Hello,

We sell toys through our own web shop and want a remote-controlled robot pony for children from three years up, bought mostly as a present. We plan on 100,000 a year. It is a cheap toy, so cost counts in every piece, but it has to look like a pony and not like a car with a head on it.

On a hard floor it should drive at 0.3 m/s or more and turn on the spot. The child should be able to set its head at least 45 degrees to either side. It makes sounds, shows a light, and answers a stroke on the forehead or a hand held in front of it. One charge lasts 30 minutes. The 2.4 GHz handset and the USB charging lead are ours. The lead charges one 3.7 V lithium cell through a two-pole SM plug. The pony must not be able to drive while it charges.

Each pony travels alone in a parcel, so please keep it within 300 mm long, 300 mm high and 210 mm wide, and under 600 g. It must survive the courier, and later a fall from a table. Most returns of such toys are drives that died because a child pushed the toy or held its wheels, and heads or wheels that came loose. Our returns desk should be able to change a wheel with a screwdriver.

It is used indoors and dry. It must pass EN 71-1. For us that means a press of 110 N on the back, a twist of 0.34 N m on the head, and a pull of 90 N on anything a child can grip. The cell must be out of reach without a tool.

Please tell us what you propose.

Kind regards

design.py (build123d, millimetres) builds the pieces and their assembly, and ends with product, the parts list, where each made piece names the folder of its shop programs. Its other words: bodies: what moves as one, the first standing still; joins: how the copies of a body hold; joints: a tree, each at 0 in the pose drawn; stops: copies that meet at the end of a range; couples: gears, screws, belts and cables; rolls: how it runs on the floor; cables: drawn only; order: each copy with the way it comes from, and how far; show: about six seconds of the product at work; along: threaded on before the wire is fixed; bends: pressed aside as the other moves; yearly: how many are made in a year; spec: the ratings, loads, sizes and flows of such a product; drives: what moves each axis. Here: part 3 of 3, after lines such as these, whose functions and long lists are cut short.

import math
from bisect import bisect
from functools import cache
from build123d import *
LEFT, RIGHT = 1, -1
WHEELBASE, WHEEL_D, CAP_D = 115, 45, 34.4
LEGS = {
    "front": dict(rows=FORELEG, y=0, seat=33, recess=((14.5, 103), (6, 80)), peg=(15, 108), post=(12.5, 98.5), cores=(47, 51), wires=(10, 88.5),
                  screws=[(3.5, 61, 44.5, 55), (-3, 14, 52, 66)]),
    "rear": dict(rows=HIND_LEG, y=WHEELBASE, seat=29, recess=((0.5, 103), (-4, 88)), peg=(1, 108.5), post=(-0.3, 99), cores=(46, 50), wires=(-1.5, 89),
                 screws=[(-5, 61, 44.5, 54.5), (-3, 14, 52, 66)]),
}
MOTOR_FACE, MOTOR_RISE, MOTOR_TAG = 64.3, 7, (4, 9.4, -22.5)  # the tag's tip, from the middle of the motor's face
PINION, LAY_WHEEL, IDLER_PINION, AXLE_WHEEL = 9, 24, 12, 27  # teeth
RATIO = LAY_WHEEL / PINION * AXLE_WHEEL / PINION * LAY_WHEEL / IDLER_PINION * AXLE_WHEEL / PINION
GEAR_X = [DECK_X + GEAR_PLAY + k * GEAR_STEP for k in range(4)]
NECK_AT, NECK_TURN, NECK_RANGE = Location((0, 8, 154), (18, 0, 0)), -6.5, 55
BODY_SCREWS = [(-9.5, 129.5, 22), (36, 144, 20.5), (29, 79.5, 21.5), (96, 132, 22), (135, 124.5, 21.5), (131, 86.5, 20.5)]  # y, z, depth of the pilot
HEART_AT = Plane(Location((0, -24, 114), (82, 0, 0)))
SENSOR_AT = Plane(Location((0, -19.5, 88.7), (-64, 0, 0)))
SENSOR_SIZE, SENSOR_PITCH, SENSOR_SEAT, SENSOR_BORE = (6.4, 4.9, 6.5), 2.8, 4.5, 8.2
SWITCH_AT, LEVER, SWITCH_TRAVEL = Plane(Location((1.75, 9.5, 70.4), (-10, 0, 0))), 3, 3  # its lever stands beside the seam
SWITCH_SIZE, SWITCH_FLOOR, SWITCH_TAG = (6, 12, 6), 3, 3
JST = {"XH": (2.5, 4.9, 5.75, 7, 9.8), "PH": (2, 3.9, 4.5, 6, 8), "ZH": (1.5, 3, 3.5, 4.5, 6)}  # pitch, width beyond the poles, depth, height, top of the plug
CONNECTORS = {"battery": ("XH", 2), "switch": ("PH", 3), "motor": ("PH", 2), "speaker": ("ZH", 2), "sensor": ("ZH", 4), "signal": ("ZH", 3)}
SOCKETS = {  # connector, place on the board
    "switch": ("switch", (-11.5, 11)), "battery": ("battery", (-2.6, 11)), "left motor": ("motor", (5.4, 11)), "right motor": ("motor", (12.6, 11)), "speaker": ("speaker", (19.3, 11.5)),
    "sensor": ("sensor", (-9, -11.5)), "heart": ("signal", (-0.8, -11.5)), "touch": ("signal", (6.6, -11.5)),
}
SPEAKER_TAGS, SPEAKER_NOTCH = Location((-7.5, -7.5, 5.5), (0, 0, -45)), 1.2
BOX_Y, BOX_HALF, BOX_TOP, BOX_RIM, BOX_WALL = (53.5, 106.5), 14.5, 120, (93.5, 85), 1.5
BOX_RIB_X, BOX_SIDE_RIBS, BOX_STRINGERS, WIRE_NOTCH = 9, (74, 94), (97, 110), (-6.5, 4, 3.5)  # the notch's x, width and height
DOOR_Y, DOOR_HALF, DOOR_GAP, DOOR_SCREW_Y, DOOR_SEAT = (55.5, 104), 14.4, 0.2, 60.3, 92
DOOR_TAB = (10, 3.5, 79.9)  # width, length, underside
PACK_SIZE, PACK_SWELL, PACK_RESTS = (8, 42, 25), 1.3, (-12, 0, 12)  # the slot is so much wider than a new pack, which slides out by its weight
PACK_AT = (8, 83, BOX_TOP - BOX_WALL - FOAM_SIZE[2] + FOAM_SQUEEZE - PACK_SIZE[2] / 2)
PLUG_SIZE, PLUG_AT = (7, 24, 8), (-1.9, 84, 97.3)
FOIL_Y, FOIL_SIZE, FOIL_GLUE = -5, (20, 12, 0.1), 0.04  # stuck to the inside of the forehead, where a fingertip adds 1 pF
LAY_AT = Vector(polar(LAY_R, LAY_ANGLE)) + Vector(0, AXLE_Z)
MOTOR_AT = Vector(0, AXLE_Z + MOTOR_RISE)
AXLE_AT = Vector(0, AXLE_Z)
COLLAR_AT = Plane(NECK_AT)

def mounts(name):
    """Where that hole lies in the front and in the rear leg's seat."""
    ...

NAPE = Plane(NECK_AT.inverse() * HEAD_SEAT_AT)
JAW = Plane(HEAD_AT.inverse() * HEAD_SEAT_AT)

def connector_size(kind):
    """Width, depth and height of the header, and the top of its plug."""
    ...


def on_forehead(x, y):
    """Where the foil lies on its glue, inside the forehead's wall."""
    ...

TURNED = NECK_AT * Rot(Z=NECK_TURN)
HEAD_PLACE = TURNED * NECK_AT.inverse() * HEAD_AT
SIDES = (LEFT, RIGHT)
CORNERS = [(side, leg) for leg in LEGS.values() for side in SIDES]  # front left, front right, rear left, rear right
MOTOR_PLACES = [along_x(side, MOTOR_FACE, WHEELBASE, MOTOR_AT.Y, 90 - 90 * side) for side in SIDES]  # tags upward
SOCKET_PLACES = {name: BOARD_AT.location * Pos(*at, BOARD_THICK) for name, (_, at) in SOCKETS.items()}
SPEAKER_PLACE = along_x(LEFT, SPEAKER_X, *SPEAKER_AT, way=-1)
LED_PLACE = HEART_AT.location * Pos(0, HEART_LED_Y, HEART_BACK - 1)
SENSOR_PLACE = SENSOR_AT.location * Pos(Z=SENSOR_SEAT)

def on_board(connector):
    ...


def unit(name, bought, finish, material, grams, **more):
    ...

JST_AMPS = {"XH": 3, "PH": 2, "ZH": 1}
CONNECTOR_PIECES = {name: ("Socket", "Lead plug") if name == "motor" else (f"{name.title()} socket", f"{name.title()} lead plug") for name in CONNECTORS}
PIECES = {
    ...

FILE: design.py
    **{piece: {"bought": f"JST {series} {poles}-pole connector, keyed header and plug, {JST_AMPS[series]} A", "finish": "white plastic", "material": "PA6", "grams": 0.15}
       for name, (series, poles) in CONNECTORS.items() for piece in CONNECTOR_PIECES[name]},
    **unit("Foam pad", "self-adhesive foam pad 30 x 8 x 3", "black rubber", "foam", 0.05),
    **unit("Battery", "lithium polymer battery pack 802540, 3.7 V 800 mAh, at least 0.75 Ah at 1.2 A, with protection circuit and its own thermistor", "#e0b400 plastic", "lithium polymer", 16),
    **unit("Battery plug", "SM 2-pole plug and socket, keyed, 3 A", "black plastic", "PA6", 1.5),
    **unit("Speaker", "speaker 29 mm, 8 ohm 0.5 W", "black plastic", "steel", 7),
    **unit("Infrared sensor", "reflective infrared sensor ITR20001/T, 940 nm emitter 50 mA and phototransistor with daylight filter", "black plastic", "epoxy", 0.3),
    **unit("Touch foil", "self-adhesive copper foil 20 x 12, touch electrode", "copper", "copper", 0.2),
    **unit("Mane", "doll hair weft, nylon fibre sewn to a tape", "#ee2a68 plastic", "fabric", 16),
    **unit("Tail", "doll hair tress, nylon fibre with a bound root", "#ea3f7e plastic", "fabric", 9),
    **unit("Tail ferrule", "aluminium crimp ferrule 10 x 5", "aluminium", "aluminium", 0.6),
}


def copies(name, *numbers):
    return [f"{name}-{k}" for k in numbers]


def xyz(vector):
    return [round(v, 3) for v in Vector(vector)]


def put(names, way, travel):
    return {"put": [names] if isinstance(names, str) else names, "from": xyz(way), "travel": travel}


def hinge(name, side, at):
    return {"name": name, "type": "hinge", "on": "body", "moves": name, "at": [side * GEAR_X[0], *xyz(at)[:2]], "axis": [1, 0, 0]}


HANDS = {LEFT: "left", RIGHT: "right"}
WHEELS = [f"{HANDS[side]} {end} wheel" for end in LEGS for side in SIDES]
TYRES = copies("Front tyre", 1, 2) + copies("Rear tyre", 1, 2)
LEG_NAMES = [(f"{HANDS[side].title()} {shell_name}", f"{HANDS[side].title()} {cover_name}") for shell_name, cover_name in (("foreleg", "foreleg cover"), ("hind leg", "hind cover")) for side in SIDES]
HEAD_PLANE = Plane(HEAD_PLACE)
BODIES = {
    "body": ["Left body-1"],
    "head": ["Left neck-1", "Right neck-1", "Face shell-1", "Skull-1", "Left ear-1", "Right ear-1", "Touch foil-1", "Mane-1", *(copy for name in ("Neck", "Cheek", "Crown", "Ear") for copy in copies(f"{name} screw", 1, 2))],
    "switch lever": ["Switch lever-1"],
    **{name: [hub, TYRES[k - 1], *(f"{piece}-{k}" for piece in ("Wheel", "Clutch", "Hub cap", "Cap screw"))] for k, (name, hub) in enumerate(zip(WHEELS, copies("Spindle", 1, 2) + copies("Output gear", 1, 2)), 1)},
}
JOINS = [["Friction pad-1", "Left body-1", "glue"], ["Touch foil-1", "Face shell-1", "glue"], ["Heart LED-1", "Heart-1", "glue"], ["Infrared sensor-1", "Sensor tube-1", "glue"]]
JOINS += [["Foam pad-1", "Battery box-1", "glue"], ["Mane-1", "Skull-1", "glue"], ["Tail-1", "Tail ferrule-1", "crimp"]]
MATED = [[f"{piece}-{k + 1}" for piece in pair] for name, pair in CONNECTOR_PIECES.items() for k in range(len(on_board(name)))]
JOINS += [[socket_copy, "Board-1", "solder"] for socket_copy, _ in MATED]
JOINS += [[f"{name}-1", f"{HANDS[side].title()} body-1", "press"] for (name, _), (side, _) in zip(LEG_NAMES, CORNERS)]  # the pegs
JOINS += [[TYRES[k - 1], f"Wheel-{k}", "press"] for k in (1, 2)]
JOINS += [[f"Axle pin-{k}", f"{name}-1", "press"] for k, (name, _) in enumerate(LEG_NAMES, 1)]
JOINS += [[TYRES[k - 1], f"Wheel-{k}", "press"] for k in (3, 4)]
JOINS += [["Door insert-1", "Battery box-1", "press"]]
JOINS += [["Retaining washer-1", "Door screw-1", "press"]]
NECK_STOPS = [-NECK_RANGE - NECK_TURN, NECK_RANGE - NECK_TURN]
JOINTS = [hinge(name, side, AXLE_AT + Vector(leg["y"], 0)) for name, (side, leg) in zip(WHEELS, CORNERS)] + [
    {"name": "neck", "type": "hinge", "on": "body", "moves": "head", "at": xyz(COLLAR_AT.origin), "axis": list(COLLAR_AT.z_dir), "range": NECK_STOPS, "holds_by": ["Friction pad-1", "Left neck-1"]},
    {"name": "switch", "type": "slide", "on": "body", "moves": "switch lever", "at": xyz(SWITCH_AT.origin), "axis": list(SWITCH_AT.y_dir), "range": [0, SWITCH_TRAVEL], "holds_by": ["Switch-1", "Switch lever-1"]},
]
COUPLES, DRIVES = [], []
for k, side in enumerate(SIDES, 1):
    driver, driver_copy, driver_teeth = WHEELS[k + 1], f"Output gear-{k}", AXLE_WHEEL
    for stage, copy, at, small, large in (("third gear", f"Lay gear-{k + 2}", LAY_AT, PINION, LAY_WHEEL), ("second gear", f"Idler gear-{k}", AXLE_AT, IDLER_PINION, AXLE_WHEEL),
                                          ("first gear", f"Lay gear-{k}", LAY_AT, PINION, LAY_WHEEL), ("rotor", f"Motor pinion-{k}", MOTOR_AT, PINION, 0)):
        name = f"{HANDS[side]} {stage}"
        BODIES[name] = [copy]
        JOINTS.append(hinge(name, side, at + Vector(WHEELBASE, 0)))
        COUPLES.append({"follows": name, "drive": driver, "ratio": -driver_teeth / small, "between": [copy, driver_copy]})
        driver, driver_copy, driver_teeth = name, copy, large
    BODIES[name].append(f"Motor shaft-{k}")
    JOINS += [[f"Motor pinion-{k}", f"Motor shaft-{k}", "press"]]
    # The motor gives 0.87 mN m at 0.4 A and 2.6 mN m at the bridge's 0.9 A; the four stages pass 60% of it.
    # Behind bridge and fuse it runs at 8300 rpm on a level floor, which is 0.41 m/s, and at 6200 under its rated load
    DRIVES.append({"joint": WHEELS[k + 1], "by": [f"Motor-{k}", f"Motor shaft-{k}"], "rated": round(0.00087 * RATIO * 0.6, 3), "peak": round(0.0026 * RATIO * 0.6, 3), "speed": round(8300 * 6 / RATIO)})


def leg_steps(k):
    """One leg is built aside: pins, drive, carrier, cover, and the wheel last."""
    (shell_name, cover_name), (side, _), rear = LEG_NAMES[k - 1], CORNERS[k - 1], k - 2
    out, inward, pair = (side, 0, 0), (-side, 0, 0), (2 * k - 1, 2 * k)
    steps = [{"put": [f"{shell_name}-1"]}, put(f"Axle pin-{k}", out, 20)]
    if rear > 0:
        motor = {"group": f"motor {rear}", "steps": [{"put": [f"Motor-{rear}", f"Motor shaft-{rear}"]}, put(f"Motor pinion-{rear}", out, 10)]}
        steps += [put(f"Lay pin-{rear}", out, 20), motor, put(f"@motor {rear}", inward, 50)]
        steps += [put(copy, out, 20) for copy in (f"Lay gear-{rear}", f"Idler gear-{rear}", f"Lay gear-{rear + 2}", f"Output gear-{rear}")]
    else:
        steps += [put(f"Spindle-{k}", out, 20)]
    steps += [put(f"Gear carrier-{k}", out, 30), put(copies("Carrier screw", *pair), out, 25), put(f"{cover_name}-1", inward, 40), put(copies("Cover screw", *pair), inward, 35)]
    steps += [{"group": f"wheel {k}", "steps": [{"put": [f"Wheel-{k}"]}, put(TYRES[k - 1], out, 25)]}, put(f"@wheel {k}", out, 30), put(f"Clutch-{k}", out, 15), put(f"Hub cap-{k}", out, 15), put(f"Cap screw-{k}", out, 15)]
    return {"group": shell_name.lower(), "steps": steps}


def half_steps(side):
    """A body half takes its two legs, screwed on from inside."""
    legs = [k for k, (hand, _) in enumerate(CORNERS, 1) if hand == side]
    return [{"put": [f"{HANDS[side].title()} body-1"]}, *map(leg_steps, legs), *(put(f"@{LEG_NAMES[k - 1][0].lower()}", (side, 0, 0), 25) for k in legs), put(copies("Leg screw", *legs), (-side, 0, 0), 45)]


OPEN_SIDE, NECK_RIGHT, MUZZLE = (RIGHT, 0, 0), Plane(TURNED).x_dir * RIGHT, -HEAD_PLANE.y_dir
ORDER = [
    *half_steps(LEFT),
    put("Friction pad-1", OPEN_SIDE, 35),
    put("Speaker-1", OPEN_SIDE, 30),
    put(copies("Speaker screw", 1, 2), OPEN_SIDE, 30),
    {"group": "board", "steps": [{"put": ["Board-1"]}, *(put(pair, OPEN_SIDE, 12) for pair in MATED)]},
    put("@board", OPEN_SIDE, 25),
    put(copies("Board screw", 1, 2), OPEN_SIDE, 30),
    {"group": "box", "steps": [{"put": ["Battery box-1"]}, put("Door insert-1", (0, 0, -1), 15), put("Foam pad-1", (0, 0, -1), 40)]},
    put("@box", OPEN_SIDE, 25),
    put(["Switch-1", "Switch lever-1"], OPEN_SIDE, 15),
    {"group": "heart", "steps": [{"put": ["Heart-1"]}, put("Heart LED-1", -HEART_AT.z_dir, 10)]},
    put("@heart", OPEN_SIDE, 20),
    {"group": "sensor", "steps": [{"put": ["Sensor tube-1"]}, put("Infrared sensor-1", SENSOR_AT.z_dir, 25)]},
    put("@sensor", OPEN_SIDE, 15),
    {"group": "tail", "steps": [{"put": ["Tail-1"]}, put("Tail ferrule-1", (0, 0, -1), 8)]},
    put("@tail", OPEN_SIDE, 15),
    {"group": "head", "steps": [
        {"put": ["Skull-1"]},
        put(["Left ear-1", "Right ear-1"], MUZZLE, 15),
        put(copies("Ear screw", 1, 2), -MUZZLE, 25),
        {"group": "neck", "steps": [{"put": ["Left neck-1"]}, put("Right neck-1", NECK_RIGHT, 15), put(copies("Neck screw", 1, 2), NECK_RIGHT, 35)]},
        put("@neck", -Plane(HEAD_PLACE * JAW.location).y_dir, 60),
        {"put": ["Mane-1"], "in_place": "threaded"},  # its limp tape is drawn into the slot from the open front end
        {"group": "face", "steps": [{"put": ["Face shell-1"]}, put("Touch foil-1", -MUZZLE - HEAD_PLANE.z_dir * 0.08, 30)]},
        put("@face", MUZZLE, 60),
        put(copies("Cheek screw", 1, 2) + copies("Crown screw", 1, 2), -MUZZLE, 45),
    ]},
    put("@head", OPEN_SIDE, 40),
    {"group": "right half", "steps": half_steps(RIGHT)},
    put("@right half", OPEN_SIDE, 50),
    put(copies("Body screw", *range(1, len(BODY_SCREWS) + 1)), OPEN_SIDE, 45),
    put(["Battery-1", "Battery plug-1"], (0, 0, -1), 45),
    {"group": "door", "steps": [{"put": ["Battery door-1"]}, put("Retaining washer-1", (0, 0, 1), 10)]},
    {**put("@door", (0, -0.9, -0.4), 12), "turn": {"at": [0, DOOR_Y[1], DOOR_TAB[2] - 2.5], "axis": [1, 0, 0], "angle": 22}},
    put("Door screw-1", (0, 0, -1), 25),
]

WIRE_D = 1.1


def wire(colour, start, route, end, body="body"):
    """A wire between two terminals, each a point and a direction, through the points of its route."""
    points = [Vector(p) for p in (start[0], *route, end[0])]
    ways = [start[1], *((b - a).normalized() + (c - b).normalized() for a, b, c in zip(points, points[1:], points[2:])), end[1]]
    return {"d": WIRE_D, "finish": f"{colour} rubber", "through": [[body if k > 2 else "body", xyz(p), xyz(Vector(way).normalized())] for k, (p, way) in enumerate(zip(points, ways))]}


def tags(place, at, pitch, way):
    """Two terminals side by side along the place's x axis, and the way that their wires run."""
    plane = Plane(place)
    return [(plane.from_local_coords(Vector(at) + Vector(hand * pitch / 2, 0, 0)), plane.from_local_coords(way) - plane.origin) for hand in (1, -1)]


def lead(starts, route, ends, colours=("red", "black")):
    """Two wires that run side by side."""
    apart, points, steps = starts[0][0] - starts[1][0], [starts[0][0], *map(Vector, route), ends[0][0]], []
    for before, after in zip(points, points[2:]):
        along = (after - before).normalized()
        apart = (apart - along * apart.dot(along)).normalized()
        steps.append(apart * (WIRE_D / 2 + 0.05))
    ends = ends if apart.dot(ends[0][0] - ends[1][0]) > 0 else ends[::-1]
    return [wire(colour, start, [p + step * hand for p, step in zip(points[1:], steps)], end) for colour, start, end, hand in zip(colours, starts, ends, (1, -1))]


def plug_tags(name, first=1, second=2):
    """Two poles of a lead's plug. The lead's first colour lies on the second."""
    kind = CONNECTORS[SOCKETS[name][0]]
    pitch, top = JST[kind[0]][0], connector_size(kind)[-1]
    return tags(SOCKET_PLACES[name], ((first + second - kind[1] - 1) * pitch / 2, 0, top), (second - first) * pitch, (0, 0, 1))


def motor_lead(side, place, start, slack, colours):
    """Over the battery box, through the hip, and down the leg behind its screw post. The plug is threaded through cover and body as the leg is fitted."""
    y, z = tuple(mounts("wires")[1])[:2]
    route = [start, (2.5 * side, 57, 123.5), (2.5 * side, 80, 123.5), (2.5 * side, 104, 124), *slack, (14 * side, y, z + 0.5), (24 * side, y, z), (32 * side, y, z),
             (41.5 * side, y, 81), (44 * side, 118, 63), (42.5 * side, 116, 51)]
    return lead(plug_tags(f"{HANDS[side]} motor"), route, tags(place, (0, *MOTOR_TAG[1:]), 2 * MOTOR_TAG[0], (0, -1, 0)), colours)


def sensor_lead(way, poles, colours):
    """To the emitter or the phototransistor."""
    x = way * SENSOR_PITCH / 2
    route = [(-1 + x, 10, 109), *(SENSOR_AT.from_local_coords((x, 0, z)) for z in (27, 21))]
    return lead(plug_tags("sensor", *poles), route, tags(SENSOR_PLACE * Location((x, 0, SENSOR_SIZE[2] + 4), (0, 0, 90)), (0, 0, 0), 2.5, (0, 0, -1)), colours)


IN_NECK, IN_TENON = Plane(TURNED).from_local_coords, Plane(TURNED * NAPE.location).from_local_coords
NOTCH_Z = BOX_RIM[0] + WIRE_NOTCH[2] / 2
SERVICE_LOOP = [(-6, 122, 121), (-8, 134, 109), (-6, 129, 96), (-6, 119, 92)]  # in the right rump: that half can stand beside the left while its motor is plugged in
FOIL_TAG = on_forehead(0, FOIL_Y) - Vector(0, 0, FOIL_SIZE[2])
# Electrics
# Rail VBAT, 3.7 V from the pack, 1.2 A in play and 2 A at most: pack - battery plug - J2 - J1 and the slide switch, which cuts everything - board.
#   J2: pole 1 plus (red), pole 2 minus (black).
#   A 5.1 V 3 W Zener diode takes what the motors give when the pony is pushed; the clutches hold that to 0.2 A each.
#   AT8833, two bridges, each held to 0.9 A by its shunt: J3 left motor, J4 right motor. There are no encoders or brakes; at rest the bridges are open, and the wheels coast.
#   The controller reads both shunts and stops a motor that takes over 0.6 A for a second; behind that, each motor has a PTC fuse that holds 0.4 A and trips by 0.8.
#   WTN6170 voice chip with 170 s of tunes and neighs, 0.25 A: J5 speaker.
# Rail +3V0, from an MCP1700, 80 mA: ATtiny1616 controller and XN297L 2.4 GHz receiver; D1's socket for the heart LED, J8 touch foil.
#   J6 infrared sensor: its emitter is pulsed with 50 mA, which finds a hand within 100 mm and takes out the room's light.
#   J6: pole 1 the emitter's anode (red), pole 4 its cathode (black), pole 3 its emitter (green).
CABLES = [
    *lead(plug_tags("switch", 1, 3), [(-1.5, 20, 96)], tags(SWITCH_AT.location * Rot(Z=90), (SWITCH_TRAVEL / 2, 0, SWITCH_FLOOR + SWITCH_SIZE[2] + SWITCH_TAG), SWITCH_TRAVEL, (0, 0, -1)), ("red", "red")),
    *lead(plug_tags("battery"), [(-4, 35, 103), (WIRE_NOTCH[0], 48, NOTCH_Z + 0.3), (WIRE_NOTCH[0], 57.5, NOTCH_Z), (WIRE_NOTCH[0] + 0.8, 63.5, NOTCH_Z + 0.6)], tags(Location(PLUG_AT), (0, -PLUG_SIZE[1] / 2, 0), 2.5, (0, 1, 0)), ("black", "red")),
    *lead(tags(Location(PLUG_AT), (0, PLUG_SIZE[1] / 2, 0), 2.5, (0, 1, 0)), [(-3.5, 103, 103.5)], tags(Location(PACK_AT, (0, 0, 90)), (17, PACK_SIZE[0] / 2, 6), 2.5, (0, -1, 0))),
    *motor_lead(LEFT, MOTOR_PLACES[0], (-0.5, 41, 116), [(3, 111.5, 116), (5, 111.5, 99)], ("yellow", "black")),
    *motor_lead(RIGHT, MOTOR_PLACES[1], (-2.5, 45, 121), SERVICE_LOOP, ("red", "black")),
    *lead(plug_tags("speaker"), [(-1, 50, 126.5), (6, 66, 126.5), (6.5, 102, 126), (6, 113, 120)], tags(SPEAKER_PLACE * SPEAKER_TAGS, (0, 0, 0), 5, (0, 0, -1)), ("white", "white")),
    *sensor_lead(-1, (4, 1), ("red", "black")),
    *sensor_lead(1, (3, 2), ("orange", "green")),
    *lead(plug_tags("heart"), [(-1, 5, 118)], tags(LED_PLACE, (0, 0, -4), 2.5, (0, 0, 1)), ("blue", "black")),
    wire("white", plug_tags("touch", 2, 3)[0], [(-2, 13, 131), IN_NECK((0, -7, -14)), IN_NECK((0, -9, 8)), IN_TENON((0, -6.4, -3)), IN_TENON((0, -6.4, 13))], (HEAD_PLANE.from_local_coords(FOIL_TAG), HEAD_PLANE.z_dir), "head"),
]

product = {
    "name": "Remote control robot pony",
    "yearly": 100000,
    "pieces": PIECES,
    "bodies": BODIES,
    "joins": JOINS,
    "joints": JOINTS,
    "stops": [{"joint": "neck", "at": at, "between": ["Right neck-1", "Right body-1"]} for at in NECK_STOPS] + [{"joint": "switch", "at": at, "between": ["Switch lever-1", "Switch-1"]} for at in (0, SWITCH_TRAVEL)],
    "couples": COUPLES,
    "drives": DRIVES,
    "rolls": {"along": [0, -1, 0], "wheels": [list(pair) for pair in zip(WHEELS, TYRES)]},
    "bends": [["Mane-1", copy] for copy in ("Left body-1", "Right body-1", "Left foreleg-1", "Left foreleg cover-1")],
    "cables": CABLES,
    "order": ORDER,
    "show": [
        {"move": {"switch": SWITCH_TRAVEL}, "seconds": 0.4},
        {"light": True, "move": {"roll": 300}, "seconds": 1.6},
        {"move": {"neck": 40}, "seconds": 0.8},
        {"move": {"roll": 0, "neck": -30}, "seconds": 1.8},
        {"move": {"roll": 150, "neck": 0}, "seconds": 1.4},
    ],
    "spec": {
        "size": [190, 250, 260], "volts": 3.7, "run_hours": 0.5,
        "grams": 510,
        "loads": [{"on": "Left body-1", "newtons": 110, "way": [0, 0, -1], "at": [1, 92, 140]}, {"joint": "neck", "newton_metres": 0.34}],  # the press and the twist that EN 71-1 asks a toy to bear
    },
}
